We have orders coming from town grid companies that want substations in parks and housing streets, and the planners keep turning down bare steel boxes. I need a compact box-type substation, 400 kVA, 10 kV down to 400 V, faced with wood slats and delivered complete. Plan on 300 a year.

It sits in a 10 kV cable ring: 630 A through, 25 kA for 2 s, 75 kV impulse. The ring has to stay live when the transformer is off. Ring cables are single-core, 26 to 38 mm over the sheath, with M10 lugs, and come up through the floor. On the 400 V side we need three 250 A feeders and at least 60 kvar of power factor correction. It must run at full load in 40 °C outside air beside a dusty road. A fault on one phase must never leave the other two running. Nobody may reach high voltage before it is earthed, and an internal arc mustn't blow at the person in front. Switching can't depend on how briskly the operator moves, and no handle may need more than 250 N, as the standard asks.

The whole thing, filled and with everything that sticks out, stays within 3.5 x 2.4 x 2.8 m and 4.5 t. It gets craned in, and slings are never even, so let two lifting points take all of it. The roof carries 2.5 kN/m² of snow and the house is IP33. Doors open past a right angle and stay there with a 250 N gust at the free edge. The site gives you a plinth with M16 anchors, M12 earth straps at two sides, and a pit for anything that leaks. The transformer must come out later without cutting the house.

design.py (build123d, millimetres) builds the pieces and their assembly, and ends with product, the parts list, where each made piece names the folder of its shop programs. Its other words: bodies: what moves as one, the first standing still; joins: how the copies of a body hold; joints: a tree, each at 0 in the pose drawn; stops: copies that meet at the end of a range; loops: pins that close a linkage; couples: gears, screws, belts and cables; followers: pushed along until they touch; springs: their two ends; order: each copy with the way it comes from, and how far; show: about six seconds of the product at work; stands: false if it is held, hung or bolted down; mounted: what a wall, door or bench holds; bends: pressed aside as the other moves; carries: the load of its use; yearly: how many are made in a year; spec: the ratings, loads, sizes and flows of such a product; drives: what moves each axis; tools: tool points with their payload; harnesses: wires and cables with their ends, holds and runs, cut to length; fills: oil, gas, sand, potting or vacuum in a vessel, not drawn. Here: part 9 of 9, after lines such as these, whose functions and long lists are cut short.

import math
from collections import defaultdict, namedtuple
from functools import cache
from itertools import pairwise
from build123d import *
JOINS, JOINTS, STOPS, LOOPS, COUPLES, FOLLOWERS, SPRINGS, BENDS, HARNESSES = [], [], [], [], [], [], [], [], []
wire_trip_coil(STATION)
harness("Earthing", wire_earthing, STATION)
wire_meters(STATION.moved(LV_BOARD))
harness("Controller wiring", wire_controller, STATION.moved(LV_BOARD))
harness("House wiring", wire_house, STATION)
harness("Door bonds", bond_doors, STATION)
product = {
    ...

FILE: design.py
    # Supplies and their loads
    # 10 kV ring, 630 A: site cables on the lower terminals of ring A and ring B, their switches, the HV busbars.
    # 10 kV tee, 23 A: tee switch, 40 A fuses, arresters, three screened 35 mm2 cables with terminations, through the glands to the HV bushings.
    # 400 V, 577 A: LV bushings, 30 x 10 links, main breaker, current transformers, 40 x 10 busbars, three 250 A breakers.
    # 400 V, 103 A: the 140 A bank breaker, 50 mm2 to block XD; three steps of 34 A, 16 mm2 through breakers Q1 to Q3 and contactors K1 to K3 to the capacitors.
    # 400 V: busbars, under 1 m of 16 mm2 (which bears what the main breaker lets through) to the self-fused surge protector F1 and on to control breaker Q4 (C10), 2.5 mm2 to terminals X1.
    # 400 V and 230 V, 0.5 A, L2 and L3: X1 to the voltmeter, and through X2 to the controller, whose relays feed the coils of K1 to K3.
    # 5 A: current transformers, 2.5 mm2 to the ammeters; L1 goes on through X1 and X2 to the controller; the common return is earthed at X1.
    # 230 V, 1.3 A, L1: X1 through two lamps to X3; from there thermostat B1 and the fan (140 W), and through X4 the HV room's heater (100 W) and lamp.
    # Interlock, without power: the mesh doors' keys come out of the key interlock only with the tee earthed, and keep it so.
    # 230 V, trip, should a mesh door be forced: its switch closes L1 to TRIP, which runs through X3 and X4 to the tee switch's trip coil.
    # Signal: the capacitive posts on the cable side of each bay, 0.75 mm2 to that bay's live-line indicator.
    # Earth: neutral bar, earth link, earth bar, 120 mm2 to the base; the switches' earth contacts, the lower earthing switch and the cables' screens, 30 x 8 bars to the base; the tank, 50 mm2;
    # 6 mm2 over the hinges of leaves, mesh doors and cable doors (the feeder door carries nothing live, and is earthed through its hinges); two bosses for the site's grid.
    "harnesses": HARNESSES,
}
